Vocational colleges teach robot programming on rows of identical cart-mounted stations. They need a table-top, six-axis jointed arm with a small pneumatic gripper. It should move like a factory robot and be light enough for two teachers to lift. Trainees will run it into its limits, so a crash should cost a small part and not an arm.

The cart is given. Its top plate has four M10 threads on a 160 mm square and two 6 mm dowels, 55 mm ahead of its centre and 90 mm to each side. Its controller supplies six 200 V servo drives, 24 V, 5 V and 6 bar air in a 4 mm hose. Tools follow ISO 9409-1-31.5-4-M5. The gripper handles round parts of 12 mm and about 50 g; larger tools use the full payload. Rooms are dry, at 10 to 35 °C.

The maker is a small robot builder with its own machining and assembly. It can buy castings, forgings, mouldings, prints, extrusions, sheet metal, gears and drives from ordinary suppliers.

| Need | Target or limit |
|---|---|
| Volume | 150 a year |
| Payload at the flange | 6 kg |
| Base axis to flange, arm stretched | at least 650 mm |
| The same, flange down, 100 mm above the cart plate | at least 550 mm |
| Range | base ±150°; shoulder and elbow 200° each |
| Speed of every joint | at least 200°/s |
| Repeatability | ±0.05 mm |
| Motors, total | 1250 W at 200 V |
| Mass | at most 40 kg |
| Space on the cart plate, with plugs | 250 x 400 mm |
| Power failure | the arm must not sag |
| Full-speed run into a limit, base, shoulder or elbow | only small parts to renew |
| Electric cables | none that trainees can snag on the arm |
| Use before a joint is opened for service | 5000 h |
| Cost | €9,000 an arm without controller; €40,000 for all tooling |

## Design

## What 6 kg at full stretch asks of each joint

I set the shoulder 112 mm ahead of the base axis and 350 mm up. The upper arm is 270 mm, the elbow to the wrist centre 255 mm with a 25 mm rise, and the wrist to the flange 85 mm. Stretched, that gives 112 + 270 + 256 + 85 = 723 mm.

The worst static case is the shoulder with the arm level. The payload gives 59 N x 0.611 m = 36 N m. The links (estimated at 6.6, 3.1, 3.1 and 1.3 kg) add about 38 N m.

| Axis | Static load, N m | Joint rated / peak, N m | Motor, N m | Ratio with belt | Motor needs, at 77 % efficiency |
|---|---|---|---|---|---|
| J1 base | none | 87 / 204 | 1.27 | 120 | acceleration only |
| J2 shoulder | 74 | 87 / 204 | 1.27 | 120 | 0.80 |
| J3 elbow | 29 | 40 / 82 | 0.64 | 120 | 0.31 |
| J4 forearm roll | 6 | 22 / 43 | 0.32 | 117 | 0.07 |
| J5 wrist bend | 6 | 18 / 35 | 0.32 | 96 | 0.08 |
| J6 flange | 5.4, load 92 mm off axis | 5.4 / 18 | 0.16 | 60 | 0.12 |

The motors are 400, 400, 200, 100, 100 and 50 W, which uses the 1250 W exactly. J3 is the fastest turning: 300°/s x 120 is 6000 rpm. The motors are therefore a type that runs to 6000 rpm in short spells.

Strength doesn't size the upper arm's walls. Beside the J3 motor's window, the upper arm's front and rear walls carry J2's peak torque at about 204 N m / (460 mm² x 84 mm) = 5 MPa, and 14 MPa at the 535 N m where J2's stop pin yields; sand-cast A356-T6 yields at about 165 MPa.

## Motors beside the joints, cables through them

| Choice | Taken | Alternative | Why it loses |
|---|---|---|---|
| Reduction | strain wave gears | planetary gears with 3′ of play | 0.00087 rad x 650 mm = 0.57 mm at the flange |
| Motor position | beside the reducer, on a belt | in line with it | at J2 the motor's end would stand 200 mm off the centre plane; the covers now end at 93 |
| J6 drive | motor in the forearm, cross shaft, mitre gears | motor in the tilting wrist | its 40 mm frame is wider than the 36.6 mm between J5's gear and far bearing, so the wrist gets longer; its cables would also cross J5 |
| Cables at J2 and J3 | coil that only bends | twisting on the axis | ±100° at 180 to 360°/m needs 0.28 to 0.56 m; the arm is 186 mm wide |
| Links | sand castings | die castings | five large dies exceed the tooling money |
| Covers | nylon powder prints | injection mouldings | seven moulds at some €10,000 each do too |

The J6 layout has a price: its motor also turns when J5 moves, and the controller must allow for that.

## Forks that close from the far side

At J2 and J3 the next link slides in sideways onto its reducer. A far plate then closes the fork and carries a ball bearing, 60 x 78 mm at J2 and 50 x 65 mm at J3. The bearing centres the plate, and one dowel in a slot stops it turning, so the plate doesn't force the bearing sideways. The far side also stays free for the harness.

At J6 a 25 x 41 mm crossed roller bearing carries the flange. The largest moment that the wrist's drives put on it is J4's peak torque with the wrist bent square, 43 N m. That is 2 x 43 / 0.033 = 2.6 kN on the rollers, which are rated at 3.83 kN. A crash at J1 to J3 isn't in that sum; what it throws on this bearing has to be worked out with the stops.

## Getting cables past the shoulder and elbow

Each motor has a 5 mm power cable and a 4 mm encoder cable. At J2 and J3 the ribbon stands on edge between a tray on the far plate and a drum on the next link. The drum pays out 25.7 mm x 233° = 105 mm at J2, and 114 mm at J3. In these coils no moving bend is tighter than five cable diameters. Strands of 0.05 mm then see 0.025 / 25 = 0.1 % strain.

At J1 and J4 the harness runs through the hollow reducers and twists. J1 is my weakest point. It has 121 mm between grips, so 170° is 1400°/m, far above the usual 180 to 360°/m. So J1 needs a coil in the base; its room has to be worked out, and the casting may grow. J4 has about 180 mm, where 190° would be about 1050°/m, and the elbow housing has no room for a coil between J3's reducer and the J4 motor. Software limits therefore hold J4 to ±60°. That is 60° / 0.18 m = 333°/m, on cables rated for 360°/m; the brief sets J4 no range, but some wrist poses are lost, and the buyer must say whether it still moves enough like a factory robot. J4's free loop is drawn at 19 mm radius; as it moves, it must be opened to 25 mm.

No electric cable goes beyond J5. The gripper's air hose hangs outside in two loops and can be snagged.

## A pin that bends before the arm breaks

J1, J2 and J3 have hard stops just past their software limits. At J2 the drive's peak gives 204 N m / 50 mm = 4.1 kN on a 10 mm pin. The pin yields fully at about 10.7 kN, at a flow stress of 900 MPa.

At 240°/s the arm and load carry ½ x 3.8 kg m² x (4.19 rad/s)² = 33 J. Rotor and reducer add an estimated 12 J. With nothing pushing on, the pin stops the arm within 45 J / 535 N m = 4.8°. But the drive can push on at its peak. A load centred 150 mm beyond the flange adds 6 kg x (0.761² − 0.611²) m² = 1.2 kg m², or 11 J, and at the rear stop the stretched arm's weight adds (74 + 9) N m x sin 69° = 77 N m. That becomes 56 J / (535 − 204 − 77) N m = 12.6°, and the links would meet after about 5°. J2 therefore needs a thicker pin, sized together with the groove's end, the far bearing and the far plate's screws, which it will load harder; the stops of J1 and J3 need the same sum. With the far cover off and the coil's tray lifted, the bent pin and its bush are then drawn and renewed.

J4 to J6 have software limits only. Past them J4 overtwists its harness and J5's nose strikes the forearm, so J4 needs a hard stop and J5 a sum for that blow.

## Materials and processes at 150 a year

| Pieces | Material | Process | What it asks of the shape |
|---|---|---|---|
| Base, turret, upper arm, elbow housing, forearm | A356 | sand cast, milled, painted | 1.2° draft, 3 mm core fillets |
| Turret plate, arm plate, tilt housing | 6061-T6 | milled, painted | few set-ups |
| Wrist nose, bearing cap | 6061-T6 | turned, drilled, painted | round, stepped bores |
| Covers, lid | PA12 | powder printed, painted | 2.5 mm walls, notches for the screws |
| Coil drums and trays | PA12 | powder printed, tumbled | smooth cable faces |
| Motor plates, floor plate, brackets | S235 | laser cut, zinc plated; elbow bracket also bent | flat blanks, 3 or 4 mm |
| Panel | S235 | laser cut, powder coated | 3 mm blank |
| Reducer pulleys, input cap, trunnion, tool adapter, gripper plate | 6061-T6 | turned, pulley teeth milled, anodised | bar work |
| Fingers | 6061-T6 | milled, anodised | one side outline |
| Shafts, clamp rings, hub, spline carrier, tool flange | C45 | turned; shafts and flange ground | journals and seal lands |
| J1 stop post; J2 and J3 stop pins and bushes | 42CrMo4 | turned from tempered bar | no later hardening, so they bend |
| Cable tubes, forearm plug | acetal | turned | O-ring grooves |
| Cap gasket | NBR | laser cut | flat |
| Encoder board | FR4 | etched and assembled | flat |

Reducers, motors, belts, motor and wrist pulleys, mitre gears, bearings, seals, connectors, gripper and fasteners are bought.

## Building it, and getting back in

1. Build upward from the base: reducer, link, bearing, far plate, joint by joint to the forearm. The J1 and J4 motors go in on the way.
2. Draw the finished harness through the bare tubes and drums, close its split grips, and tie the coils.
3. Fit the J2 and J3 motors, then the wrist, then the J5 and J6 motors.
4. Fit board, battery and panel; master the axes; close the covers; add gripper and hose.

Slotted motor plates tension the belts. The harness has no connectors at the joints, so a new J1 or J4 belt means drawing it back. The wrist's grease is planned for 6000 h.

## Check against the brief

| Target | Verdict |
|---|---|
| 150 a year | suited, at three arms a week, by processes without hard tooling; the shop's hours have to be added up |
| 6 kg | met at the flange, where J2 holds 74 of 87 and J3 29 of 40 N m, and up to 90 mm off its axis; not shown 150 mm beyond it, where 83 of 87 and 38 of 40 N m rest on estimated link masses: the links must be weighed first |
| 650 mm stretched | met: 723 mm |
| 550 mm, flange down | met: 112 + √(526² − 165²) = 612 mm |
| Ranges | met: ±170°, 233°, 254° |
| 200°/s | rated at 240°/s or more; to be tested at full load, where lifting the stretched arm takes 0.80 N m x 503 rad/s = 400 W, all that J2's motor is rated for |
| ±0.05 mm | to be tested |
| 1250 W, 200 V | met: 2 x 400 + 200 + 2 x 100 + 50 = 1250 W |
| 40 kg | met on an estimate of 35.2 kg, or 17.6 kg for each of two teachers; to be weighed |
| 250 x 400 mm | met: 200 x 361 mm with plugs and bent cables |
| Cart and tool interfaces | met: M10 holes on a 160 mm square, 6 mm dowel holes 55 mm ahead and 90 mm to each side; flange with four M5 on 31.5 mm |
| Dry rooms, 10 to 35 °C | not shown: how hot the motors get under closed covers at 35 °C has to be worked out |
| 12 mm parts | met: the tips open to 15 and close to 7 mm; friction holds about 0.4 kg |
| No sag | J2 to J6 have brakes, and J1 is vertical; to be tested: J2's must hold (74 + 9) / 120 = 0.69 N m |
| Crash | missed on paper at J2, where the links can meet before the pin has stopped the arm; J1 and J3 still need the same sum, then a test; a crash also dents the groove's end by a few tenths, and J1's post can be renewed only with the turret off, so the groove needs renewable steel ends and the post a way out past the turret |
| No cables to snag | met on the moving arm; the plugged cables and an earth lead show behind the base, and the hose is exposed; they need guards, or the buyer's answer that they may show |
| 5000 h | missed on paper at the J1 harness and in J4's 19 mm loop; J4's twist, at 333 of 360°/m, gears and coils to be tested |
| Cost | not costed: parts, hours and tooling must be priced before release; castings from patterns, printed covers and laser-cut plates serve it |

The model below still has the twisting harness at J1, the 10 mm pin at J2, and at J4 the 19 mm loop and no hard stop. All of these hold up its release: J1's coil may change the base casting, and with the present pin a crash can cost an arm.

design.py (build123d, millimetres) builds the pieces and their assembly, and ends with product, the parts list, where each made piece names the folder of its shop programs. Its other words: bodies: what moves as one, the first standing still; joins: how the copies of a body hold; joints: a tree, each at 0 in the pose drawn; couples: gears, screws, belts and cables; cables: drawn only; order: each copy with the way it comes from, and how far; show: about six seconds of the product at work; stands: false if it is held, hung or bolted down; mounted: what a wall, door or bench holds; yearly: how many are made in a year; spec: the ratings, loads, sizes and flows of such a product; drives: what moves each axis; tools: tool points with their payload. Part 1 of 5:

FILE: design.py
"""Six-axis training arm, 6 kg payload, with a pneumatic gripper. The arm points to -x;"near" is -y, "far" is +y."""
import math
from typing import NamedTuple

from build123d import *


PX, NX, PY, NY, PZ, NZ = (Vector(v) for v in ((1, 0, 0), (-1, 0, 0), (0, 1, 0), (0, -1, 0), (0, 0, 1), (0, 0, -1)))
ON_FLOOR = (Align.CENTER, Align.CENTER, Align.MIN)

# ---- Axes
SHOULDER_OFFSET = 112
SHOULDER_HEIGHT = 350
UPPER_ARM = 270
ELBOW_OFFSET = 25
FOREARM = 255
WRIST = 85  # wrist centre to the flange's face
WRIST_TILT = 90  # the flange points straight down
J1_RANGE, J2_RANGE, J3_RANGE, J4_RANGE, J5_RANGE, J6_RANGE = 170, (-164, 69), (-48, 206), 60, 120, 360  # J4's is what its harness may twist

# ---- Shop standards
DRAFT = 1.2
CORE_FILLET = 3
LEAD_IN = 0.5
EDGE_BREAK = 0.4  # on the edges of links and plates that a hand meets
GAP, CAST_GAP = 1, 2  # between two links, where both faces are machined and where they are as cast
PITCH = {2.5: 0.45, 3: 0.5, 4: 0.7, 5: 0.8, 6: 1}  # ISO 261
CLEARANCE = {2.5: 2.7, 3: 3.4, 4: 4.5, 5: 5.5, 6: 6.6, 10: 11}  # ISO 273
HEAD = {2.5: (4.5, 2), 3: (5.5, 2.5), 4: (7, 3), 5: (8.5, 4), 6: (10, 5)}  # ISO 4762: head and key
SLIP = 0.04  # off the spigot of a located fit
TIGHT = {78: 0.045, 65: 0.045, 42: 0.03, 19: 0.02}  # interference of an outer ring of that size in a milled housing; the aluminium still grips at 75 C
SNUG = 0.008  # the same in a lathe piece
SLIDING = {60: 0.02, 50: 0.02, 30: 0.01, 8: 0.01, 4: 0.01}  # off a journal of that size which enters its bearing out of a press's reach, and must slide in (g6)
SPIGOT_FLOAT, SHAFT_FLOAT = 0.5, 0.2  # at the shoulder of a bearing that must not take thrust
RUN = 0.05  # between the fixed and the turning part of a bought unit
CLAMP_GAP = 0.1  # left open where screws clamp a ring
DRILL_POINT = 140
COVER_WALL = 2.5
COVER_SLOPE = 6
COVER_BLEND = 3  # at both edges of a cover's bevel
COVER_FOOT = 4  # plastic under a cover screw's head
COVER_NOTCH = 6.6


class Unit(NamedTuple):
    """Catalogue sizes of a hollow-shaft strain wave unit. z = 0 is the flange's seat; the output looks up."""
    flange: float
    flange_t: float
    pcd: float
    screw: float
    body: float
    depth: float
    out_z: float
    length: float
    bore: float
    shaft: float
    out_d: float
    out_pcd: float
    out_n: int
    out_screw: float
    in_d: float
    in_pcd: float
    cup: float
    dowel: tuple
    dowel_angle: float = 0

    @property
    def in_z(self):
        """From the seat to the input end."""
        return self.length - self.out_z - SHAFT_PROUD


class Motor(NamedTuple):
    """Catalogue sizes of a flange servo motor. z = 0 is the flange's face; the shaft looks up."""
    frame: float
    pilot: float
    pcd: float
    holes: tuple
    flange_t: float
    shaft: float
    shaft_l: float
    stator_l: float
    brake_l: float
    encoder_l: float
    step: float

    @property
    def screw(self):
        return 4 if self.frame > 40 else 3

    @property
    def cap_z(self):
        return -self.stator_l - self.brake_l

    @property
    def sockets(self):
        """Power and encoder socket, on the flat of the encoder's cap."""
        return tuple(Vector(x, -self.step, self.cap_z - SOCKET_INSET) for x in (SOCKET_INSET, -SOCKET_INSET))


class Cup(NamedTuple):
    """Catalogue sizes of a cup component set. z = 0 is the circular spline's seat; the cup hangs below. room: the bore that its working oval needs."""
    od: float
    width: float
    pcd: float
    n: int
    teeth_d: float
    depth: float
    boss: float
    boss_t: float
    boss_pcd: float
    hub: float
    hub_l: float
    shaft: float
    screw: float
    dowel_pcd: float
    room: float


class Belt(NamedTuple):
    """HTD belt and pulley form (ISO 13050 H). A groove has a round bottom, flared flanks and rounded tips."""
    pitch: float
    width: float
    back: float
    land: float
    tooth: tuple
    groove_r: float
    groove_depth: float
    flare: float
    tip_r: float


class Bearing(NamedTuple):
    bore: float
    od: float
    width: float


# ---- Bought drive parts
OUTPUT_DOWEL, SMALL_DOWEL, HUB_DOWEL = (5, 14), (3, 8), (3, 16)  # diamond pins; two key each reducer's output to its link
DIAMOND_PLAY, DIAMOND_LAND, DIAMOND_FLANK = 0.02, 0.25, 30  # a diamond pin's head: under size, width of its lands in diameters, slope of its flanks
DIAMOND_HEAD = {OUTPUT_DOWEL: 7, SMALL_DOWEL: 4, HUB_DOWEL: 3}  # its length
UNIT_25 = Unit(115, 9, 102, 4, 90, 27.5, 21, 55.5, 29, 35, 76, 57, 12, 4, 42, 35.5, 63.5, OUTPUT_DOWEL)
UNIT_20 = Unit(95, 8, 84, 3, 74, 25.5, 19, 51.5, 21, 26, 62, 46, 8, 4, 34, 27.5, 50.8, OUTPUT_DOWEL, -22.5)
UNIT_17 = Unit(84, 7, 74, 3, 64, 28.5, 20, 56.5, 19, 24, 54, 40, 12, 3, 32, 25.5, 43.2, SMALL_DOWEL)
UNIT_SCREWS, UNIT_PILOT, INPUT_SCREWS, UNIT_THREAD = 12, 2, 6, 1.5  # the last: depth of its threads, in diameters
SHAFT_PROUD = 1  # a unit's input shaft stands out of its output's face
CUP_17 = Cup(60, 6.5, 54, 12, 43.2, 21.4, 27.2, 3.6, 19, 18.8, 5, 8, 5, 21.5, 45)
CUP_14 = Cup(50, 6, 44, 6, 35.6, 18.5, 23, 3, 17, 14.6, 5, 6, 4, 18.5, 38)
CUP_BORE, CUP_SCREWS, CUP_DOWEL_ANGLE, CUP_DOWEL_SUNK, CUP_END_ROOM = 11, 6, 30, 0.3, 1
MOTOR_400 = Motor(60, 50, 70, (45, 135, 225, 315), 8, 14, 25, 66, 0, 28, 14)
MOTOR_400_B = MOTOR_400._replace(brake_l=25)
MOTOR_200_B = MOTOR_400_B._replace(stator_l=48)
MOTOR_100_B = Motor(40, 30, 46, (45, 225), 5, 8, 16, 45, 23, 24, 8)
MOTOR_50_B = MOTOR_100_B._replace(stator_l=35)
HTD_5 = Belt(5, 9, 1.15, 0.57, ((0.55, 1.96), (1.1, 1.57), (1.45, 0.9), (1.55, 0.25), (1.9, 0)), 1.56, 2.16, 6, 0.48)
HTD_3 = Belt(3, 6, 0.8, 0.38, ((0.35, 1.12), (0.65, 0.9), (0.85, 0.5), (0.9, 0.15), (1.15, 0)), 1.05, 1.28, 10, 0.3)  # the groove's bottom takes a 2 mm cutter
MOTOR_TEETH, BIG_TEETH, J4_TEETH, WRIST_TEETH = 30, 36, 44, 36
J1_BELT, J2_BELT, J3_BELT, J4_BELT, J5_BELT, J6_BELT = 300, 400, 460, 192, 249, 339  # pitch lengths
B_6812, B_6810, B_6806, B_CROSSED = Bearing(60, 78, 10), Bearing(50, 65, 7), Bearing(30, 42, 7), Bearing(25, 41, 8)
B_688, B_684, B_626 = Bearing(8, 16, 5), Bearing(4, 9, 4), Bearing(6, 19, 6)
DOWEL, DOWEL_L, DOWEL_SET, DOWEL_FIT = 6, 16, 10, 0.02  # reamed so much under size where a pin is pressed, and over size in a far plate or the tool flange
CORD, RING_GROOVE, RING_GROOVE_DEPTH = 1.5, 2, 1.15  # O-rings
THIN_CORD, THIN_GROOVE, THIN_GROOVE_DEPTH = 1, 1.5, 0.75

# ---- Hard stops
# J1: a hardened pin to ISO 8734 meets a tough post. The post stands the drive's peak torque; at full speed it bends 26 degrees, takes the arm's 57 J, and is then renewed
J1_PIN, J1_PIN_L, J1_PIN_SET, J1_STOP_R, STOP_BOSS = 10, 35, 27, 72, 22
J1_POST_L, J1_POST_SET, J1_POST_RELIEF, J1_PAD, J1_PAD_L = 60, 42, (17, 7), 13.5, 8
PIN_GRIP, STOP_BUSH_GRIP, PAD_GRIP = 0.03, 0.06, 0.2  # by which the pins, their bushes and the pads are tight
# J2 and J3: a tough pin stands in a steel bush in the far plate, and its head runs in a groove with solid ends. The pad on its tip takes a touch; when it has given a tenth, the head lands.
# The pin stands the drive's peak torque (4.1 and 2 kN). At full speed it bends in the bush's relief at 10.7 and 6.5 kN, takes the arm's 33 and 13 J before links meet if the drive doesn't push on, and is then renewed with its bush.
# If the drive does push on, J2's links can meet first, so J2 needs a thicker pin; the stops of J1 and J3 still need the same sum
STOP_GROOVE, STOP_HEAD, STOP_HEAD_ROOT, STOP_TIP, STOP_PAD, STOP_COLLAR, STOP_FLOAT, OVERTRAVEL = 12, 11, 10, 6, 11.6, 3, 0.5, 0.25


class Stop(NamedTuple):
    """radius and depth: of the groove; pin and bush: diameters; head and pin_set: lengths; relief: diameter and depth."""
    radius: float
    span: tuple
    depth: float
    pin: float
    head: float
    pin_set: float
    bush: float
    relief: tuple

    @property
    def ends(self):
        """Angles of the centres of the groove's ends, from +x toward +z, in the link that turns; the pin stands below the axis."""
        reach = OVERTRAVEL - math.degrees((STOP_GROOVE - STOP_PAD) / (2 * self.radius))
        return -90 + self.span[0] - reach, -90 + self.span[1] + reach

    @property
    def bush_l(self):
        return self.relief[1] + self.pin_set

    @property
    def pad_l(self):
        return self.depth - STOP_FLOAT - self.head


J2_STOP, J3_STOP = Stop(50, J2_RANGE, 10, 10, 6, 20, 22, (17, 10)), Stop(42, J3_RANGE, 6.5, 8, 3.5, 15, 20, (15, 9))

# ---- Mastering: with an axis as drawn, a gauge key enters two notches (J1, J4, J6) or a gauge pin two holes (J2, J3, J5)
ZERO_KEY, ZERO_KEY_DEPTH, ZERO_PIN, ZERO_PIN_DEPTH = 3, 1.5, 4, 5
J1_ZERO_R, J4_ZERO_R, J5_ZERO_X, J2_ZERO_ANGLE, J3_ZERO_ANGLE = 85, 38, -30.5, 43, 169


def pitch_radius(belt, teeth):
    return teeth * belt.pitch / (2 * math.pi)


def centres(belt, length, driven):
    """Distance between a motor's pulley and the driven one for a belt of that length."""
    r1, r2 = pitch_radius(belt, MOTOR_TEETH), pitch_radius(belt, driven)
    c = length / 2
    for _ in range(20):
        a = math.asin((r1 - r2) / c)
        c = (length - r1 * (math.pi + 2 * a) - r2 * (math.pi - 2 * a)) / (2 * math.cos(a))
    return c


def polar(radius, angle, centre=(0, 0)):
    return centre[0] + radius * math.cos(math.radians(angle)), centre[1] + radius * math.sin(math.radians(angle))


J1_CENTRES = centres(HTD_5, J1_BELT, BIG_TEETH)
J2_CENTRES = centres(HTD_5, J2_BELT, BIG_TEETH)
J3_CENTRES = centres(HTD_5, J3_BELT, BIG_TEETH)
J4_CENTRES = centres(HTD_3, J4_BELT, J4_TEETH)
J5_CENTRES = centres(HTD_3, J5_BELT, WRIST_TEETH)
J6_CENTRES = centres(HTD_3, J6_BELT, WRIST_TEETH)

# ---- Motor plates and pulleys
BIG_PLATE_T, SMALL_PLATE_T, PLATE_TRAVEL = 4, 3, 2
J1_PLATE_SCREWS = ((14, 40), (-14, 40), (-14, -40), (14, -40))  # along and across the belt, from the motor's axis
BIG_PLATE_SCREWS = ((14, 37), (14, -37), (39, 0))
SMALL_PLATE_SCREWS = ((8, 26.5), (-8, 26.5), (-8, -26.5), (8, -26.5))
BIG_BELT_RISE, SMALL_BELT_RISE = 18, 11  # from the motor's face to the belt's middle
BIG_PULLEY_W, SMALL_PULLEY_W, PULLEY_WEB = 12, 9, 4
PULLEY_PILOT_25, PULLEY_PILOT_20, PULLEY_PILOT_17 = 5, 2, 2
MOTOR_WINDOW = (-33, 33, -31.5, 31.5, 5)
FLAT = 0.5
MOTOR_PLUGS, SOCKET_INSET, PLUG_H, PLUG_DEPTH, LATCH_W = ((8.5, 6.5), (6, 5)), 6, 9, 3, 3  # power and brake; encoder
KEY_W, KEY_L, KEY_Z, KEY_SUNK = 5, 16, 15, 3  # DIN 6885 A

# ---- Harness
POWER_D, ENCODER_D, GRID, BEND = 5, 4, 5.2, 19
RIBBON_T = 2 * GRID + 0.4
GROMMET_LIP, GROMMET_WALL, CABLE_GRIP, BUSH_GRIP, SLIT = 2, 3, 0.2, 0.4, 0.2

# ---- The harness's coils at J2 and J3, under the far covers
DRUM_R, DRUM_WALL, DRUM_TOP, DRUM_PLAY, HORN_R = 19, 1.6, 89, 1.5, 10
COIL_BEND, COIL_PLAY, COIL_SPARE, COIL_SHUT = 5 * POWER_D, 0.1, 7, 12  # the last two: degrees that stay on the drum, and the bight's nearest place
DIVE_ANGLE, DIVE_STEP, DIVE_DEPTH, DIVE_R = 138, 16, 13.5, 10  # the columns turn into the drum one after another round the horn, and meet again so deep and so far off the axis
TRAY_WALL, TRAY_FOOT, TRAY_MOUTH, TRAY_RESERVE, TRAY_PEG_R, EAR_R = 2, 3.5, 22, 2, 33, 3.8
DISH_R, DISH_RAMP, PEG_D, PEG_L, PEG_HOLE = 30, 4, 3.6, 3, 4
TIE_W, TIE_T, TIE_HEAD, TIE_SLOT, TRAY_TIE_X = 3.6, 1, (4, 6, 6), 0.3, 12
J2_DRUM_PCD, J2_DRUM_PILOT, J2_DRUM_FIT, J2_DRUM_WINDOW = 47, 6, 0.4, (-15, 13, 6, 36, 5)
J3_DRUM_SEAT, J3_DRUM_FOOT, J3_DRUM_MOUTH, J3_DRUM_SCREWS, J3_DRUM_PEG = 34, 5, 3, 9, 18

# ---- Base: origin on the mounting face
FOOT, FOOT_T, FOOT_R, FOOT_BOLTS, WASHER_SEAT = 200, 20, 20, 160, 21
BASE_R, BASE_TOP, BASE_WALL, BASE_BAND = 92, 189, 10, 9
BOX_END, BOX_W, BOX_TOP, BOX_R = 143, 126, 183, 8
DECK_T, LEDGE_T = 12, 15
TURRET_Z = BASE_TOP + GAP
J1_SEAT = TURRET_Z + UNIT_PILOT - UNIT_25.out_z
J1_MOTOR_Z = J1_SEAT - UNIT_25.in_z + PULLEY_PILOT_25 - BIG_PULLEY_W / 2 - BIG_BELT_RISE
BRACKET_Z, BRACKET_SCREWS, POST_D = 80, (polar(60, 150), polar(60, -150)), 15
PANEL_W, PANEL_H, PANEL_Z, PANEL_RIM, SHEET_T = 104, 136, 98, 13, 3
POWER_SOCKET_Z, SIGNAL_SOCKET_Z, POWER_SOCKET_D, SIGNAL_SOCKET_D = 88, 128, 28, 22
BATTERY_Z, BATTERY_SCREW_Y, EARTH_AT, BASE_EARTH_AT = 55, 15, (30, 112), (-30, 21)
FLOOR_RECESS, FLOOR_LAP = 7, 11
BOARD_L, BOARD_W, BOARD_T, BOARD_X, BOARD_INSET, STANDOFF = 70, 76, 1.6, -12, 4, 8

# ---- Turret: origin on J1, in its underside
DISC_H, DISC_EDGE, DISC_PAD = 31, 4, 5
J2_AT = (-SHOULDER_OFFSET, SHOULDER_HEIGHT - TURRET_Z)
J2_R, J2_MOTOR_R, TURRET_LEAN = 61, 46, 42
J2_MOTOR = polar(J2_CENTRES, -TURRET_LEAN, J2_AT)
J2_SEAT, CHEEK_Y, COVER_Y, COVER_BEVEL = 47.5, 64, 93, 12
TOWER_FRONT, TOWER_REAR = -78, 76
TOWER_WALL, FAR_WALL, WEB_T, SPOT_FACE = 6, 10, 11, 2
LID_AT, LID_SLOPE, LID_H, LID_BEVEL = (-40, 131), 17, 7.5, 4.5
J1_TUBE_SEAT, J4_TUBE_SEAT, TUBE_GRIP = 42, 30, 0.08
J1_TUBE_PLAY, J4_TUBE_PLAY = 2, 1.5  # between a tube's shoulder and the end of the spinning input shaft
J1_COLLAR_D, J1_BUSH_D, J1_BUSH_Z, BUSH_L = 36, 30, 3, 8
HARNESS_PASS = 36.5

# ---- Upper arm: origin on J2
J3_SEAT, ARM_NEAR = J2_SEAT - GAP, J2_SEAT - CAST_GAP
J3_R, ARM_FRONT, ARM_REAR, ARM_CHEEK_Z, ARM_CORNER, ARM_HEEL, ARM_BRIDGE_Z, ARM_WALL = 54, -46, 53, 77, 30, 42, 161, 6
ARM_BACK = 46  # between the cheeks the body stands back, which clears the forearm's covers at any roll
ARM_EASE = 1.5  # off the body where it nears the turret, which leaves J2's stop its travel
J3_BELT_LEAN = 2
J3_MOTOR = polar(J3_CENTRES, J3_BELT_LEAN - 90, (0, UPPER_ARM))

# ---- Elbow housing: origin on J3
ELBOW_Y = J3_SEAT - GAP
ELBOW_R, ELBOW_NOSE, ELBOW_REAR, ELBOW_END, ELBOW_BOTTOM, ELBOW_WALL = 52, -86, 54, 78, -45, 5
NOSE_R = 45
J4_OUT = ELBOW_NOSE - GAP - UNIT_PILOT
J4_SEAT = J4_OUT + UNIT_17.out_z
J4_MOTOR_X = J4_SEAT + UNIT_17.in_z - PULLEY_PILOT_17 + SMALL_PULLEY_W / 2 + SMALL_BELT_RISE
J4_MOTOR_Y = 8
J4_MOTOR_Z = ELBOW_OFFSET - math.sqrt(J4_CENTRES ** 2 - J4_MOTOR_Y ** 2)
J4_PLATE_SCREWS, J4_PLATE_TRAVEL = ((30, 21), (31.2, -14), (-15.3, -32.5)), 1.5  # y, z: round the motor
ELBOW_GRIP_X, ELBOW_GRIP, ELBOW_GRIP_LEAN = 24, (17, 46.5), 25  # the harness's grip after J3
ELBOW_LUGS, LUG_R, LUG_L = ((-5, 57.5, 90), (31, 33.5, 0)), 4.5, 12  # y, z and the way to the wall
J3_WEB_T = 9

# ---- Forearm: origin in the wrist centre
FORE_R, FORE_Y, FORE_COVER_Y, FORE_BEVEL, FORK_Y = 41, 44, 64.5, 13, 30
FORE_REAR = FOREARM + ELBOW_NOSE - GAP
FORE_BODY_END, FORE_CORNER, COLLAR_R = 153, 17, 43
FORE_WALL, FORE_SIDE_WALL, FORE_WEB_T, BULKHEAD = 4.5, 7, 8, 48
PLUG_D, PLUG_SUNK, PLUG_LIP = 48, 0.5, 1.2  # past J5's limits the nose lands on the forearm's metal, clear of the plug's lip

# ---- Wrist: origin in the wrist centre; a drop is a distance toward the flange
TILT_R, TILT_Y, TILT_DROP, TILT_EDGE = 36, 28.5, 37.5, 1
NOSE_D, NOSE_TOP_D = 53, 56
FLANGE_D, FLANGE_T, FLANGE_PCD, FLANGE_RECESS, FLANGE_RECESS_DEPTH, FLANGE_PIN = 40, 10.5, 31.5, 20, 6, 5  # ISO 9409-1-31.5-4-M5
# The wrist's inside
MITRE_MODULE, MITRE_TEETH, MITRE_FACE, MITRE_BACK, MITRE_HUB, MITRE_BORE, MITRE_ROOM = 0.8, 20, 3.5, 16, 12, 6, 24
J5_SEAT = 36.5
J5_OUT = J5_SEAT - CUP_17.depth
J5_CLAMP_T, J6_CLAMP_T, J5_CLAMP_SPIGOT, J6_CLAMP_SPIGOT = 6, 4.5, 6.5, 4.8
CARRIER_D, CARRIER_SEAT, CARRIER_FLANGE_D, CARRIER_FLANGE_T, CARRIER_PCD = 62, 35, 75.5, 5, 69
J5_CAP_Y, J5_CAP_T = J5_SEAT + CUP_17.width, 3
OUTER_BEARING_Y = 43.5
TRUNNION_D, TRUNNION_FLANGE_D, TRUNNION_FLANGE_T, TRUNNION_PCD, TRUNNION_START = 36, 54, 3.5, 44, MITRE_BACK + 1
SHIM_D, SHIM_T = 35, 0.5  # picked at assembly, to take the end play out of J5
COLLAR_D, SHAFT_END, MITRE_SCREW = 10, 60, 12.5
J6_SEAT = TILT_DROP + CUP_14.width / 2
J6_OUT = J6_SEAT + CUP_14.depth
J6_SEAL, J6_SEAL_DROP = Bearing(8, 22, 7), 24
OUTPUT_SEAL, HUB_D, HUB_T, HUB_JOURNAL, HUB_PILOT, RING_NIP = Bearing(30, 37, 4), 30, 3, 5.5, 2, 0.2  # the last stays open between hub and flange, so that they clamp the inner ring
J6_BEARING = J6_OUT + HUB_T
CAP_GAP, CAP_PCD, CAP_SCREWS, GASKET_T, GASKET_GAP = 0.3, 47, 12, 0.5, 0.4
NOSE_SPIGOT, NOSE_SHOULDER_D = 3, 35.5
NOSE_END, CAP_END = J6_BEARING - NOSE_SPIGOT, WRIST - FLANGE_T - CAP_GAP
NOSE_TAPER_END, NOSE_SCREW_SEAT, FLANGE_SCREW, FLANGE_SCREW_SEAT = 46, 54, 6, 73
CAP_RING, NOSE_RING, NOSE_GLAND, NOSE_GLAND_DEPTH = 47, 51, 53.2, 0.7  # O-rings
CLIP_GROOVE, CLIP_SLOT, CLIP_T, CLIP_LUG, CLIP_B = 5.7, 0.8, 0.7, 2.7, 1.3  # DIN 471 6 x 0.7

# ---- Tool
ADAPTER_D, ADAPTER_T, TOOL_PLATE_T, TOOL_PILOT, TOOL_SCREW_X = 44, 12, 6, 10, 15
GRIPPER_X, GRIPPER_Y, GRIPPER_L, GUIDE_Y, GUIDE_L, GRIPPER_SCREW_Y, PORT_DROP = 16.4, 23, 30, 32, 8, 9, 12
JAW_Y, JAW_T, JAW_W, JAW_L, JAW_STROKE, JAW_HOLES = 10, 4, 6, 12, 4, (3, 8.7)
FINGER_W, FINGER_T, FINGER_L, FINGER_TIP, FINGER_PAD = 8, 4, 32, 8.5, 8  # the tips open to 15 and close to 7, for parts of 10 to 14
FINGER_VEE, FINGER_VEE_ANGLE, VEE_ROOT = 6, 120, 1.5  # holds a round part against swinging
TOOL_PLATE_DROP = WRIST + ADAPTER_T
GRIPPER_DROP = TOOL_PLATE_DROP + TOOL_PLATE_T


# ================================================================ Features
class Holes(NamedTuple):
    """Equal holes that go in against the way "out". kind: drill, tap (d is the thread), ream or flat (a counterbore)."""
    spots: tuple
    out: Vector
    d: float
    depth: float
    kind: str = "drill"

    @property
    def pilot(self):
        """Diameter and depth of the drill that comes first."""
        if self.kind == "tap":
            return round(self.d - PITCH[self.d], 2), self.depth + 2 * PITCH[self.d]
        return (round(self.d - 0.2, 1), self.depth + 1) if self.kind == "ream" else (self.d, self.depth)


class Bore(NamedTuple):
    """A stepped bore that goes in against the way "out". steps: (diameter, depth), with its fit after a seat."""
    at: Vector
    out: Vector
    steps: tuple


class Notch(NamedTuple):
    """A keyway for the mastering gauge, from start to end in a face that looks "out"."""
    start: Vector
    end: Vector
    out: Vector


def facing(at, out):
    """The plane at a point that looks toward "out"; its x lies along X, or along Y if it looks along X."""
    return Plane(at, x_dir=PY if abs(out.X) > 0.9 else PX - out * out.X, z_dir=out)


def bolt_circle(at, out, pcd, count, start=0):
    return tuple(facing(at, out).from_local_coords(polar(pcd / 2, start + 360 * k / count)) for k in range(count))


def on_side(y, spots):
    return tuple(Vector(x, y, z) for x, z, *_ in spots)


def along(origin, angle, spots):
    """Points given along and across a direction."""
    return tuple(polar(v, angle + 90, polar(u, angle, origin)) for u, v in spots)


def spun(points):
    """The solid that a (radius, z) outline sweeps round Z."""
    return Solid.revolve(Face(Wire.make_polygon([(r, 0, z) for r, z in points])), 360, Axis.Z)


def drill(*groups):
    """Cuts holes; threads are plain, at their major diameter."""
    for holes in groups:
        d, depth = holes.pilot
        point = 0 if holes.kind == "flat" else d / 2 / math.tan(math.radians(DRILL_POINT / 2))
        step = [(holes.d / 2, -holes.depth), (d / 2, -holes.depth)] if d != holes.d else []
        cutter = spun([(0, 0), (holes.d / 2, 0), *step, (d / 2, -depth), (0, -depth - point)])
        add([facing(spot, holes.out).location * cutter for spot in holes.spots], mode=Mode.SUBTRACT)


def bore(*bores):
    """Cuts stepped bores, with a lead-in at each seat."""
    for b in bores:
        points, top = [(0, 0)], 0
        for d, depth, *seat in b.steps:
            points += [(d / 2 + LEAD_IN, -top), (d / 2, -top - LEAD_IN)] if seat else [(d / 2, -top)]
            points.append((d / 2, -depth))
            top = depth
        add(facing(b.at, b.out).location * spun([*points, (0, -top)]), mode=Mode.SUBTRACT)


def cut_notch(notch):
    run = notch.end - notch.start
    with BuildSketch(Plane(notch.start + run / 2, x_dir=run, z_dir=notch.out)) as keyway:
        SlotCenterToCenter(run.length, ZERO_KEY)
    extrude(keyway.sketch, -ZERO_KEY_DEPTH, mode=Mode.SUBTRACT)


def output_holes(unit, at, way, web):
    """For the screws and the two dowels, through a link's web that lies at a point on a unit's output; the output looks that way."""
    screws = bolt_circle(at, way, unit.out_pcd, unit.out_n, unit.dowel_angle + 180 / unit.out_n)
    return Holes(screws, -way, CLEARANCE[unit.out_screw], web + 1), Holes(bolt_circle(at, way, unit.out_pcd, 2, unit.dowel_angle), -way, unit.dowel[0] - DOWEL_FIT, web + 0.5, "ream")


def bends(corners, grow=0):
    """An outline that runs anticlockwise round circles (x, y, radius), like a belt; a negative radius is a hollow. Gives (centre, radius, start, end) of each arc."""
    circles = [((x, y), r + grow) for x, y, r in corners]
    normals = [math.degrees(math.atan2(b[1] - a[1], b[0] - a[0]) - math.acos((ra - rb) / math.dist(a, b))) for (a, ra), (b, rb) in zip(circles, circles[1:] + circles[:1])]
    return [(c, r, normals[k - 1], normals[k - 1] + ((normals[k] - normals[k - 1]) % 360 if r > 0 else -((normals[k - 1] - normals[k]) % 360))) for k, (c, r) in enumerate(circles)]


def outline(corners, grow=0):
    """The face inside such an outline."""
    arcs, edges = bends(corners, grow), []
    for (c, r, a, b), (c2, r2, a2, _) in zip(arcs, arcs[1:] + arcs[:1]):
        edges += [Edge.make_three_point_arc(polar(r, a, c), polar(r, (a + b) / 2, c), polar(r, b, c)), Edge.make_line(polar(r, b, c), polar(r2, a2, c2))]
    return Face(Wire(edges))


def oblong(x0, x1, y0, y1, r):
    return (x0 + r, y0 + r, r), (x1 - r, y0 + r, r), (x1 - r, y1 - r, r), (x0 + r, y1 - r, r)


def prism(corners, y0, y1, grow=0):
    """A side outline drawn out from y0 to y1."""
    return Solid.extrude(Plane.XZ.offset(-y0) * outline(corners, grow), (0, y1 - y0, 0))


def drafted(corners, plane, height, slope, edge=0, grow=0):
    """An outline drawn up from a plane (down, if the height is negative), narrowing by the slope, with its free edge rounded."""
    narrow = abs(height) * math.tan(math.radians(slope))
    levels = [(0, grow), (abs(height), grow - narrow)]
    solid = Solid.make_loft([plane.offset(math.copysign(h, height)) * outline(corners, g).outer_wire() for h, g in levels], ruled=True)
    rim = solid.faces().sort_by(Axis(plane.origin, plane.z_dir * height))[-1]
    return solid.fillet(edge, rim.edges()) if edge else solid


def eased(room, axis, ends=(0, -1)):
    """Rounds the end edges of a cored room, which leaves fillets in the casting."""
    faces = room.faces().sort_by(axis)
    return room.fillet(CORE_FILLET, [edge for k in ends for edge in faces[k].edges()])


def crowned(corners, half, swell, past=4):
    """A side outline that swells toward y = 0, which gives both halves their draft. It runs on past its width, to be cut there."""
    levels = [(y, swell * (1 - 0.55 * y / half - 0.45 * (y / half) ** 2)) for y in ((half + past) * k / 4 for k in range(5))]
    return [Solid.make_loft([Plane.XZ.offset(side * y) * outline(corners, g).outer_wire() for y, g in levels]) for side in (1, -1)]


def between(y0, y1):
    """Keeps what lies between two side planes."""
    split(bisect_by=Plane.XZ.offset(-y0), keep=Keep.BOTTOM)
    split(bisect_by=Plane.XZ.offset(-y1), keep=Keep.TOP)


def rounded_window(origin, angle, sizes):
    """An oblong, turned to lie along a belt."""
    corners = oblong(*sizes)
    return tuple((*p, corners[0][2]) for p in along(origin, angle, [c[:2] for c in corners]))


def barrel(at, way, radius, length, slope=0):
    """A cylinder from a point, or a cone that narrows by the slope."""
    plane = facing(at, way)
    return Solid.make_cone(radius, radius - length * math.tan(math.radians(slope)), length, plane) if slope else Solid.make_cylinder(radius, length, plane)


def section(x, half, z0, z1, fullness, slope=DRAFT):
    """A superelliptic outline across X; both sides lean in from y = 0 by the draft. fullness: 2 is an ellipse, 6 nearly square."""
    mid, high, lean = (z0 + z1) / 2, (z1 - z0) / 2, math.tan(math.radians(slope))
    halves = []
    for side in (1, -1):
        points = []
        for k in range(17):
            c, s = math.cos(k * math.pi / 16), math.sin(k * math.pi / 16)
            r = (abs(c) ** fullness + abs(s) ** fullness) ** (-1 / fullness)
            points.append(Vector(x, side * half * r * s, mid + (high - lean * half * r * s) * r * c))
        ways = [Vector(0, way * side, -lean).normalized() * (high * math.pi / 16) for way in (1, -1)]
        halves.append(Edge.make_spline(points, ways, parameters=list(range(17)), scale=False))
    return Wire(halves)


def hull(rows, wall=0):
    """A smooth body along X through rows (x, half width, bottom, top, fullness)."""
    return Solid.make_loft([section(x, half - wall, z0 + wall, z1 - wall, n) for x, half, z0, z1, n in rows])


class Turned(NamedTuple):
    """A lathe piece along Z: outside and inside as (diameter, from, to) steps, in rising z. The inside has diameter 0 where it is solid. groove: (diameter, from, width)."""
    outside: tuple
    inside: tuple = ()
    edge: float = 0.3
    groove: tuple = ()

    def line(self, steps, sign):
        """(radius, z) along the steps, with each outer corner chamfered. A fourth number is the diameter at which a cone ends."""
        raw = [p for d, z0, z1, *cone in steps for p in ((d / 2, z0), ((cone[0] if cone else d) / 2, z1))]
        raw = [p for k, p in enumerate(raw) if k == 0 or p != raw[k - 1]]
        ends = [(raw[0][0] - sign, raw[0][1]), *raw, (raw[-1][0] - sign, raw[-1][1])]
        points = []
        for a, p, b in zip(ends, ends[1:], ends[2:]):
            u, v = Vector(p) - Vector(a), Vector(b) - Vector(p)
            if p[0] and sign * u.normalized().cross(v.normalized()).Z > 0.9:
                size = min(self.edge, 0.4 * u.length + (a is ends[0]), 0.4 * v.length + (b is ends[-1]))
                points += [tuple(Vector(p) + w.normalized() * size)[:2] for w in (-u, v)]
            else:
                points.append(p)
        return points

    @property
    def outer(self):
        return self.line(self.outside, 1)

    @property
    def inner(self):
        return self.line(self.inside or ((0, self.outside[0][1], self.outside[-1][2]),), -1)


def turn(piece):
    """Adds a lathe piece."""
    add(spun(piece.outer + piece.inner[::-1]))
    if piece.groove:
        d, z, width = piece.groove
        add(spun([(d / 2, z), (d, z), (d, z + width), (d / 2, z + width)]), mode=Mode.SUBTRACT)


def cut_face_groove(z, ring):
    """The groove for a thin O-ring of that bore, in a face that looks toward -z."""
    with BuildSketch(Plane.XY.offset(z)) as groove:
        Circle((ring + THIN_CORD + THIN_GROOVE) / 2)
        Circle((ring + THIN_CORD - THIN_GROOVE) / 2, mode=Mode.SUBTRACT)
    extrude(groove.sketch, THIN_GROOVE_DEPTH, mode=Mode.SUBTRACT)


def bevelled(corners, height, bevel, wall=0):
    """A cover's body, or the room inside it: a leaning rim, a 45 degree bevel and a flat face."""
    side, shoulder = math.copysign(1, height), abs(height) - bevel
    lean, mitre = shoulder * math.tan(math.radians(COVER_SLOPE)), wall * math.tan(math.radians(22.5))
    levels = ((0, wall), (shoulder - mitre, lean + wall), (abs(height) - wall, lean + bevel + mitre))
    solid = Solid.make_loft([Plane.XY.offset(side * z) * outline(corners, -inset).outer_wire() for z, inset in levels], ruled=True)
    return solid if wall else solid.fillet(COVER_BLEND, [edge for edge in solid.edges() if min(abs(v.Z) for v in edge.vertices()) > shoulder / 2])


def cover(corners, height, bevel, screws, side=1):
    """A dished cover that stands on z = 0 (hangs below, on side -1), with a notched boss at each screw (x, y, the way out)."""
    with BuildPart() as dish:
        skin, room = bevelled(corners, side * height, bevel), bevelled(corners, side * height, bevel, COVER_WALL)
        bosses, notches = [], []
        for x, y, way in screws:
            slot = lambda r: outline(((x, y, r), (*polar(20, way, (x, y)), r)))
            bosses.append(Solid.extrude(slot(COVER_NOTCH / 2 + 1.6), (0, 0, side * height)))
            notches.append(Solid.extrude(Pos(0, 0, side * COVER_FOOT) * slot(COVER_NOTCH / 2), (0, 0, side * height)))
        add(skin)
        add(room.cut(*bosses), mode=Mode.SUBTRACT)
        add(notches, mode=Mode.SUBTRACT)
        with Locations(*[(x, y) for x, y, _ in screws]):
            Cylinder(CLEARANCE[3] / 2, 3 * COVER_FOOT, mode=Mode.SUBTRACT)
    return dish.part


# ================================================================ Outlines of the links
TURRET_CHEEK = ((*J2_AT, J2_R), (*J2_MOTOR, J2_MOTOR_R))
TURRET_COVER = ((*J2_AT, J2_R - 3), (*J2_MOTOR, J2_MOTOR_R - 0.5))
J2_BELT_WAY = 180 - TURRET_LEAN  # from the motor to the axis
TURRET_COVER_SCREWS = tuple((*p, J2_BELT_WAY + way) for p, way in zip(along(J2_MOTOR, J2_BELT_WAY, ((J2_CENTRES + 51.5, 0), (58, 45), (58, -45), (-38.5, 0))), (0, 96, -96, 180)))
TURRET_FAR_COVER_SCREWS = (*TURRET_COVER_SCREWS[:3], *((*polar(39, way, J2_MOTOR), way) for way in (-TURRET_LEAN - 48, 48 - TURRET_LEAN)))
TOWER_PLAN = ((TOWER_FRONT + 14, 12 - J2_SEAT, 12), (TOWER_REAR - 28, 24 - J2_SEAT, 24), (TOWER_REAR - 36, 0, 36),
              (TOWER_REAR - 28, J2_SEAT - 24, 24), (TOWER_FRONT + 14, J2_SEAT - 12, 12), (TOWER_FRONT + 20, 0, 20))
TOWER_NOSE = ((TOWER_FRONT + 14, 0, 16), (100, 0, 16), (100, 160, 16), (-6, 134, 16), (-52, 105, 14), (TOWER_FRONT + 28, 76, 30))
LID_PLANE = Plane((LID_AT[0], 0, LID_AT[1]), x_dir=PX.rotate(Axis.Y, LID_SLOPE), z_dir=PZ.rotate(Axis.Y, LID_SLOPE))
LID = ((16, -36.5, 10), (92, -22.5, 24), (84, 0, 36), (92, 22.5, 24), (16, 36.5, 10))
LID_SCREWS = ((24, 41, 90), (24, -41, -90), (107, 30, 30), (107, -30, -30))
ARM_CHEEK = ((0, UPPER_ARM, J3_R), (ARM_FRONT - 700, 140, -700), (ARM_FRONT + ARM_CORNER, ARM_CHEEK_Z + ARM_CORNER, ARM_CORNER), (ARM_REAR - ARM_HEEL, ARM_CHEEK_Z + ARM_HEEL, ARM_HEEL))
ARM_COVER_SCREWS = ((0, UPPER_ARM + 46, 90), (-40.5, 200, 180), (46, 200, 0), (4, ARM_CHEEK_Z + 7.5, -90))
ARM_BODY = ((0, 0, J2_R), (ARM_BACK - ARM_EASE + 80, 72, -80), (ARM_BACK - 20, ARM_BRIDGE_Z - 20, 20), (ARM_FRONT + ARM_EASE + 32, ARM_BRIDGE_Z - 30, 30), (ARM_FRONT - 78.5, 70, -80))
ELBOW_TOP = ELBOW_OFFSET + NOSE_R
ELBOW_ROWS = ((ELBOW_NOSE - 4, NOSE_R, -20, ELBOW_TOP, 2), (-77, NOSE_R, -21, ELBOW_TOP, 2.05), (-64, NOSE_R, -27, ELBOW_TOP, 2.4), (-50, NOSE_R, -38, ELBOW_TOP, 3),
              (-34, NOSE_R, -44.5, ELBOW_TOP, 3.7), (-14, NOSE_R, ELBOW_BOTTOM, ELBOW_TOP, 4), (10, NOSE_R, ELBOW_BOTTOM, ELBOW_TOP, 4), (34, NOSE_R, ELBOW_BOTTOM, ELBOW_TOP, 4), (ELBOW_REAR + 4, NOSE_R, ELBOW_BOTTOM, ELBOW_TOP, 4))
ELBOW_COVER_SCREWS = ((31, ELBOW_TOP - 15, 45), (-31, ELBOW_TOP - 15, 135), (-36, -26, 205), (36, -26, -25))
FORE_SIDE = ((0, 0, FORE_R), (FORE_BODY_END - FORE_CORNER, FORE_CORNER - FORE_R, FORE_CORNER), (FORE_BODY_END - FORE_CORNER, FORE_R - FORE_CORNER, FORE_CORNER))
FORE_COVER_SCREWS = ((45, 34, 90), (45, -34, -90), (FORE_BODY_END - 6.5, 0, 0))
FORK = ((BULKHEAD + 8, 24, -8), (BULKHEAD + 11, 60, 8), (-60, 60, 8), (-60, -60, 8), (BULKHEAD + 11, -60, 8), (BULKHEAD + 8, -24, -8))
TILT_SIDE = ((0, 0, TILT_R), (1 - NOSE_TOP_D / 2, 2 - TILT_DROP, 2), (NOSE_TOP_D / 2 - 1, 2 - TILT_DROP, 2))


# ================================================================ Outer bodies of the castings; stock is what the foundry leaves on machined faces
def base_skin(stock=0):
    lean = math.tan(math.radians(DRAFT))
    band = BASE_TOP - BASE_BAND
    with BuildPart() as skin:
        add(drafted(oblong(-FOOT / 2, FOOT / 2, -FOOT / 2, FOOT / 2, FOOT_R), Plane.XY.offset(-stock), FOOT_T + stock, DRAFT, 3, stock * lean))
        foot_r = BASE_R + (band - FOOT_T) * lean - 1
        add(spun([(0, FOOT_T - 1), (foot_r + 3, FOOT_T - 1), (foot_r, FOOT_T + 4), (BASE_R - 0.5, band - 1), (BASE_R - 1.5, band), (BASE_R - 1.5 - (BASE_BAND + stock) * lean, BASE_TOP + stock), (0, BASE_TOP + stock)]))
        box = oblong(0, BOX_END, -BOX_W / 2, BOX_W / 2, BOX_R)
        add(drafted(box, Plane.XY.offset(-stock), BOX_TOP + stock, DRAFT, 4, (BOX_TOP + stock) * lean))
    return skin.part


def tower(wall=0, floor=0):
    """The turret's middle, under its sloping lid, or the room inside it."""
    plan = Solid.extrude(Plane.XY.offset(floor) * outline(TOWER_PLAN, -wall), (0, 0, 150))
    return (eased(plan, Axis.Z) if wall else plan) & prism(TOWER_NOSE, -60, 60, -wall)


def turret_skin(stock=0):
    with BuildPart() as skin:
        with BuildSketch(Plane.XZ) as disc:
            Polygon((0, -stock), (BASE_R - 1, -stock), (BASE_R - 1, DISC_H), (0, DISC_H + 5), align=None)
            fillet(disc.vertices().group_by(Axis.X)[-1].sort_by(Axis.Y)[-1], DISC_EDGE)
        revolve(axis=Axis.Z)
        for side in (1, -1):  # a raised pad on each side
            add(drafted(oblong(-20, 20, 9, 24, 5), Plane.XZ.offset(side * (BASE_R - 6)), side * (5 + DISC_PAD), 12, 1.5))
        add(tower().split(LID_PLANE, Keep.BOTTOM))
        add(drafted(TURRET_CHEEK, Plane.XZ.offset(J2_SEAT), CHEEK_Y - J2_SEAT + stock, DRAFT))
        add(drafted(oblong(J2_MOTOR[0] - 24, J2_MOTOR[0] + 24, 26, 60, 4), Plane.XZ.offset(J2_SEAT - 2), 15, DRAFT, 2))  # the cheek's foot
    return skin.part


def upper_arm_skin(stock=0):
    with BuildPart() as skin:
        add(crowned(ARM_BODY, J3_SEAT, 2))
        between(-ARM_NEAR, J3_SEAT + stock)
        add(drafted(ARM_CHEEK, Plane.XZ.offset(ARM_NEAR), CHEEK_Y - ARM_NEAR + stock, DRAFT))
    return skin.part


def elbow_skin(stock=0):
    with BuildPart() as skin:
        add(hull(ELBOW_ROWS))
        for way in (PY, NY):
            add(barrel((0, 0, 0), way, ELBOW_R + 1, ELBOW_Y + stock, DRAFT))
        split(bisect_by=Plane.YZ.offset(ELBOW_NOSE - stock), keep=Keep.TOP)
        split(bisect_by=Plane.YZ.offset(ELBOW_REAR + stock), keep=Keep.BOTTOM)
    return skin.part


def forearm_skin(stock=0):
    with BuildPart() as skin:
        add(crowned(FORE_SIDE, FORE_Y, 2.5))
        add(spun([(0, FORE_BODY_END - 24), (FORE_R - 3, FORE_BODY_END - 24), (COLLAR_R, FORE_BODY_END + 3), (COLLAR_R, FORE_REAR + stock), (0, FORE_REAR + stock)]).rotate(Axis.Y, 90))
        between(-FORE_Y - stock, FORE_Y + stock)
    return skin.part


# ================================================================ Covers, printed in PA12
def make_turret_cover_near():
    return cover(TURRET_COVER, COVER_Y - CHEEK_Y, COVER_BEVEL, TURRET_COVER_SCREWS)


def make_turret_cover_far():
    return cover(TURRET_COVER, COVER_Y - CHEEK_Y, COVER_BEVEL, TURRET_FAR_COVER_SCREWS, -1)


def make_arm_cover_near():
    return cover([(x, z, r - 1) for x, z, r in ARM_CHEEK], COVER_Y - CHEEK_Y, COVER_BEVEL, ARM_COVER_SCREWS)


def make_arm_cover_far():
    return cover([(x, z, r - 1) for x, z, r in ARM_CHEEK], COVER_Y - CHEEK_Y, COVER_BEVEL, ARM_COVER_SCREWS, -1)


def make_forearm_cover():
    return cover([(x, z, r - 0.3) for x, z, r in FORE_SIDE], FORE_COVER_Y - FORE_Y, FORE_BEVEL, FORE_COVER_SCREWS)


def make_turret_lid():
    return cover(LID, LID_H, LID_BEVEL, LID_SCREWS)

def make_elbow_cover():
    """Goes on from the housing's section and rounds it off; it lies in the housing's frame."""
    _, half, z0, z1, fullness = ELBOW_ROWS[-1]
    depth = ELBOW_END - ELBOW_REAR
    shape = ((0, 0.3), (0.2, 0.6), (0.4, 1.4), (0.58, 3), (0.74, 5.5), (0.86, 8.5), (0.94, 12), (0.985, 16), (1, 20))  # share of the depth, inset
    dome = lambda wall: hull([(ELBOW_REAR + f * (depth - wall), half - inset, z0 + inset, z1 - inset, fullness) for f, inset in shape], wall)
    slot = lambda y, z, way, r: outline(((y, z, r), (*polar(20, way, (y, z)), r)))
    with BuildPart() as dish:
        add(dome(0))
        bosses = [Solid.extrude(Plane.YZ.offset(ELBOW_REAR) * slot(*s, COVER_NOTCH / 2 + 1.6), (depth, 0, 0)) for s in ELBOW_COVER_SCREWS]
        add(dome(COVER_WALL).cut(*bosses), mode=Mode.SUBTRACT)
        add([Solid.extrude(Plane.YZ.offset(ELBOW_REAR + COVER_FOOT) * slot(*s, COVER_NOTCH / 2), (depth, 0, 0)) for s in ELBOW_COVER_SCREWS], mode=Mode.SUBTRACT)
        add([barrel((ELBOW_REAR, y, z), PX, CLEARANCE[3] / 2, COVER_FOOT) for y, z, _ in ELBOW_COVER_SCREWS], mode=Mode.SUBTRACT)
    return dish.part


# ================================================================ Base
def cut_stop_groove(y, stop):
    start, end = stop.ends
    with BuildSketch(Plane.XZ.offset(-y)) as groove:
        SlotArc(Edge.make_three_point_arc(*(polar(stop.radius, a) for a in (start, (start + end) / 2, end))), STOP_GROOVE)
    extrude(groove.sketch, stop.depth, mode=Mode.SUBTRACT)


def zero_hole(at, out, depth=ZERO_PIN_DEPTH):
    return Holes((Vector(at),), out, ZERO_PIN, depth, "ream")


def plate_spots(plane, spots, rise):
    return tuple(plane.from_local_coords((u, v, rise)) for u, v in spots)


J1_MOTOR_PLANE = Plane((J1_CENTRES, 0, J1_MOTOR_Z), x_dir=NX, z_dir=PZ)
FLOOR_OPENING = ((0, 0, 72), (108, -30, 18), (108, 30, 18))
FLOOR_SCREWS = (polar(77.5, 180), polar(77.5, 100), polar(77.5, -100), polar(23.5, 45, (108, 30)), polar(23.5, -45, (108, -30)))
PANEL_SCREWS = tuple((side * (PANEL_W / 2 - 6), level * (PANEL_H / 2 - 6)) for side in (1, -1) for level in (1, 0, -1))
PANEL_WINDOW = oblong(PANEL_RIM - PANEL_W / 2, PANEL_W / 2 - PANEL_RIM, PANEL_Z + PANEL_RIM - PANEL_H / 2, PANEL_Z - PANEL_RIM + PANEL_H / 2, 8)
BASE_UNIT_BORE = Bore(Vector(0, 0, J1_SEAT), PZ, ((UNIT_25.body, DECK_T + 1, "H7"),))
BASE_WELL = Bore(Vector(0, 0, BASE_TOP), PZ, ((2 * (BASE_R - BASE_WALL - 1), BASE_TOP - J1_SEAT),))
BASE_UNIT_TAPS = Holes(bolt_circle((0, 0, J1_SEAT), PZ, UNIT_25.pcd, UNIT_SCREWS, 15), PZ, 4, DECK_T + 2, "tap")
BASE_STOP_HOLE = Holes((Vector(-J1_STOP_R, 0, J1_SEAT),), PZ, J1_PIN - PIN_GRIP, J1_POST_SET + 1, "ream")
BASE_STOP_RELIEF = Holes(BASE_STOP_HOLE.spots, PZ, *J1_POST_RELIEF, "flat")
BASE_NOTCH = Notch(Vector(J1_ZERO_R, 0, BASE_TOP), Vector(BASE_R + 1, 0, BASE_TOP), PZ)
FOOT_HOLES = Holes(bolt_circle((0, 0, 0), NZ, FOOT_BOLTS * math.sqrt(2), 4, 45), NZ, CLEARANCE[10], FOOT_T + 1)
FOOT_SEATS = Holes(tuple(spot + PZ * FOOT_T for spot in FOOT_HOLES.spots), PZ, WASHER_SEAT, 2, "flat")
FOOT_DOWELS = Holes((Vector(-55, 90, 0), Vector(-55, -90, 0)), NZ, DOWEL, DOWEL_SET, "ream")
FLOOR_TAPS = Holes(tuple(Vector(x, y, FLOOR_RECESS) for x, y in FLOOR_SCREWS), NZ, 3, LEDGE_T - FLOOR_RECESS + 1, "tap")
J1_PLATE_TAPS = Holes(plate_spots(J1_MOTOR_PLANE, J1_PLATE_SCREWS, BIG_PLATE_T), NZ, 5, 11, "tap")
BRACKET_TAPS = Holes(tuple(Vector(x, y, BRACKET_Z + SHEET_T) for x, y in BRACKET_SCREWS), NZ, 5, 11, "tap")
PANEL_TAPS = Holes(tuple(Vector(BOX_END, y, PANEL_Z + z) for y, z in PANEL_SCREWS), PX, 4, BASE_WALL + 2, "tap")
BASE_EARTH_TAP = Holes((Vector(BOX_END, *BASE_EARTH_AT),), PX, 4, BASE_WALL + 2, "tap")


def base_room(stock=0):
    """A ledge for the floor plate, a deck for the reducer, a boss for the stop post, and posts for the motor and the harness"""
    deck, side = J1_SEAT - DECK_T, BOX_W / 2 - BASE_WALL
    with BuildPart() as room:
        add(eased(barrel((0, 0, LEDGE_T), PZ, BASE_R - BASE_WALL, deck - LEDGE_T), Axis.Z))
        for start, top in ((0, deck), (BASE_R + 2, BOX_TOP - BASE_WALL)):
            add(eased(Solid.extrude(Plane.XY.offset(LEDGE_T) * outline(oblong(start, BOX_END - BASE_WALL, -side, side, 4)), (0, 0, top - LEDGE_T)), Axis.Z))
        add(Solid.extrude(Plane.XY.offset(-1) * outline(FLOOR_OPENING), (0, 0, LEDGE_T + CORE_FILLET + 1)))  # up through the fillets, so that no lip stands where it is wider than the room
        boss = outline(((-J1_STOP_R, 0, STOP_BOSS / 2), (-BASE_R, 0, STOP_BOSS / 2)))
        add(Solid.extrude(Plane.XY.offset(deck) * boss, (0, 0, DECK_T - J1_POST_SET - 8)), mode=Mode.SUBTRACT)
        for post in (*J1_PLATE_TAPS.spots, *BRACKET_TAPS.spots):
            add(barrel(post - PZ * stock, PZ, POST_D / 2, deck - post.Z + stock), mode=Mode.SUBTRACT)
            with Locations((post.X, post.Y + math.copysign(20, post.Y), post.Z + 4)):
                Box(6, 40, deck - post.Z - 4, align=ON_FLOOR, mode=Mode.SUBTRACT)
    return room.part


def make_base():
    with BuildPart() as base:
        add(base_skin())
        split(bisect_by=Plane.YZ.offset(BOX_END), keep=Keep.BOTTOM)
        add(base_room(), mode=Mode.SUBTRACT)
        add(Solid.extrude(Plane.YZ.offset(BOX_END) * outline(PANEL_WINDOW), (-BASE_WALL, 0, 0)), mode=Mode.SUBTRACT)
        add(Solid.extrude(outline(FLOOR_OPENING, FLOOR_LAP), (0, 0, FLOOR_RECESS)), mode=Mode.SUBTRACT)
        bore(BASE_WELL, BASE_UNIT_BORE)
        cut_notch(BASE_NOTCH)
        drill(BASE_UNIT_TAPS, BASE_STOP_HOLE, BASE_STOP_RELIEF, FOOT_HOLES, FOOT_SEATS, FOOT_DOWELS, FLOOR_TAPS, J1_PLATE_TAPS, BRACKET_TAPS, PANEL_TAPS, BASE_EARTH_TAP)
    return base.part


# ================================================================ Turret and its far plate
def side_plane(at, y, way, out):
    """A motor's face on a cheek; x runs along the belt."""
    return Plane((at[0], y, at[1]), x_dir=(math.cos(math.radians(way)), 0, math.sin(math.radians(way))), z_dir=out)


J2_MOTOR_PLANE = side_plane(J2_MOTOR, -CHEEK_Y, J2_BELT_WAY, NY)
J2_WINDOW = rounded_window(J2_MOTOR, J2_BELT_WAY, MOTOR_WINDOW)
J2_MOTOR_ROOM = rounded_window(J2_MOTOR, J2_BELT_WAY, (*MOTOR_WINDOW[:4], 8))
J2_ENCODER_WAY = 29  # radius round the encoder's cap, in which its plugs can be drawn
TURRET_CABLE_WAY = (tuple((*polar(run, J2_BELT_WAY, J2_MOTOR), J2_ENCODER_WAY) for run in (0.5, -0.5)), rounded_window(J2_MOTOR, J2_BELT_WAY, (-HARNESS_PASS - 5.5, -15, -11, 11, 3.5)))
TURRET_PLATE_SCREWS = tuple(polar(37, a, J2_MOTOR) for a in (205, 250, 289, 347, 38))
TURRET_PLATE_DOWELS = (polar(37, 20, J2_MOTOR),)
TURRET_FLOOR = UNIT_PILOT + WEB_T
LID_OPENING = oblong(-31.5, 54, -36, 36, 24)
DISC_POCKET = ((-52, 56, 6), (52, 56, 6), (28, 66, 12), (0, 54, 30), (-28, 66, 12))
TURRET_PILOT = Bore(Vector(0, 0, 0), NZ, ((UNIT_25.out_d, UNIT_PILOT, "H7"), (J1_TUBE_SEAT, TURRET_FLOOR + SPOT_FACE, "H7")))
TURRET_SPOT_FACE = Bore(Vector(0, 0, TURRET_FLOOR + SPOT_FACE + 1), PZ, ((UNIT_25.out_pcd + 10, SPOT_FACE + 1), (J1_TUBE_SEAT, SPOT_FACE + 2, "H7")))
TURRET_OUT_HOLES, TURRET_OUT_DOWELS = output_holes(UNIT_25, (0, 0, UNIT_PILOT), PZ, WEB_T)
TURRET_STOP_HOLE = Holes((Vector(J1_STOP_R, 0, 0),), NZ, J1_PIN - PIN_GRIP, J1_PIN_SET, "ream")
TURRET_NOTCH = Notch(Vector(J1_ZERO_R, 0, 0), Vector(BASE_R + 1, 0, 0), NZ)
TURRET_UNIT_BORE = Bore(Vector(J2_AT[0], -J2_SEAT, J2_AT[1]), PY, ((UNIT_25.body, CHEEK_Y - J2_SEAT + 3, "H7"),))
TURRET_UNIT_TAPS = Holes(bolt_circle((J2_AT[0], -CHEEK_Y, J2_AT[1]), NY, UNIT_25.pcd, UNIT_SCREWS, 15 - TURRET_LEAN), NY, 4, CHEEK_Y - J2_SEAT + 4, "tap")
TURRET_NEAR_COVER_TAPS = Holes(on_side(-CHEEK_Y, TURRET_COVER_SCREWS), NY, 3, 8, "tap")
J2_PLATE_TAPS = Holes(plate_spots(J2_MOTOR_PLANE, BIG_PLATE_SCREWS, 0), NY, 5, 10, "tap")
TURRET_FAR_TAPS = Holes(on_side(J2_SEAT, TURRET_PLATE_SCREWS), PY, 5, FAR_WALL + 2, "tap")
TURRET_FAR_DOWELS = Holes(on_side(J2_SEAT, TURRET_PLATE_DOWELS), PY, DOWEL - DOWEL_FIT, FAR_WALL + 1, "ream")
LID_TAPS = Holes(plate_spots(LID_PLANE, [s[:2] for s in LID_SCREWS], 0), LID_PLANE.z_dir, 3, 8, "tap")


def turret_room(stock=0):
    """Room for the J2 motor and the harness, with a boss over the stop pin"""
    floor = TURRET_FLOOR + SPOT_FACE
    with BuildPart() as room:
        add(tower(TOWER_WALL, floor).split(LID_PLANE.offset(-7), Keep.BOTTOM))
        split(bisect_by=Plane.XZ.offset(FAR_WALL - J2_SEAT), keep=Keep.TOP)
        add(Solid.extrude(Plane.XY.offset(80) * outline(LID_OPENING), (0, 0, 60)).split(LID_PLANE, Keep.BOTTOM))
        add(barrel((J1_STOP_R, 0, floor), PZ, STOP_BOSS / 2 + 1, J1_PIN_SET + 7 - floor, 5), mode=Mode.SUBTRACT)
        add([prism(J2_WINDOW, -CHEEK_Y - stock, MOTOR_400.flange_t + 4 - CHEEK_Y), prism(J2_MOTOR_ROOM, -CHEEK_Y, J2_SEAT - FAR_WALL - 8)])
        add([prism(way, J2_SEAT - FAR_WALL - 8, J2_SEAT + stock) for way in TURRET_CABLE_WAY])
    return room.part


def disc_pockets(stock=0):
    pocket = eased(Solid.extrude(Plane.XY.offset(-stock) * outline(DISC_POCKET), (0, 0, DISC_H - 6 + stock)), Axis.Z, (-1,))
    return [pocket.rotate(Axis.Z, a) for a in (0, 180)]


def make_turret():
    with BuildPart() as turret:
        add(turret_skin())
        add([turret_room(), *disc_pockets()], mode=Mode.SUBTRACT)
        bore(TURRET_PILOT, TURRET_SPOT_FACE, TURRET_UNIT_BORE)
        cut_notch(TURRET_NOTCH)
        drill(TURRET_OUT_HOLES, TURRET_OUT_DOWELS, TURRET_STOP_HOLE, TURRET_UNIT_TAPS, TURRET_NEAR_COVER_TAPS, J2_PLATE_TAPS, TURRET_FAR_TAPS, TURRET_FAR_DOWELS, LID_TAPS)
    return turret.part


# Radii and places in a coil are those of its power cables' middles; the encoder cables lie one layer further in
LAYER_PITCH, COIL_T = (POWER_D + ENCODER_D) / 2 + COIL_PLAY, POWER_D + ENCODER_D + 3 * COIL_PLAY
COIL_SIDE = POWER_D / 2 + COIL_PLAY
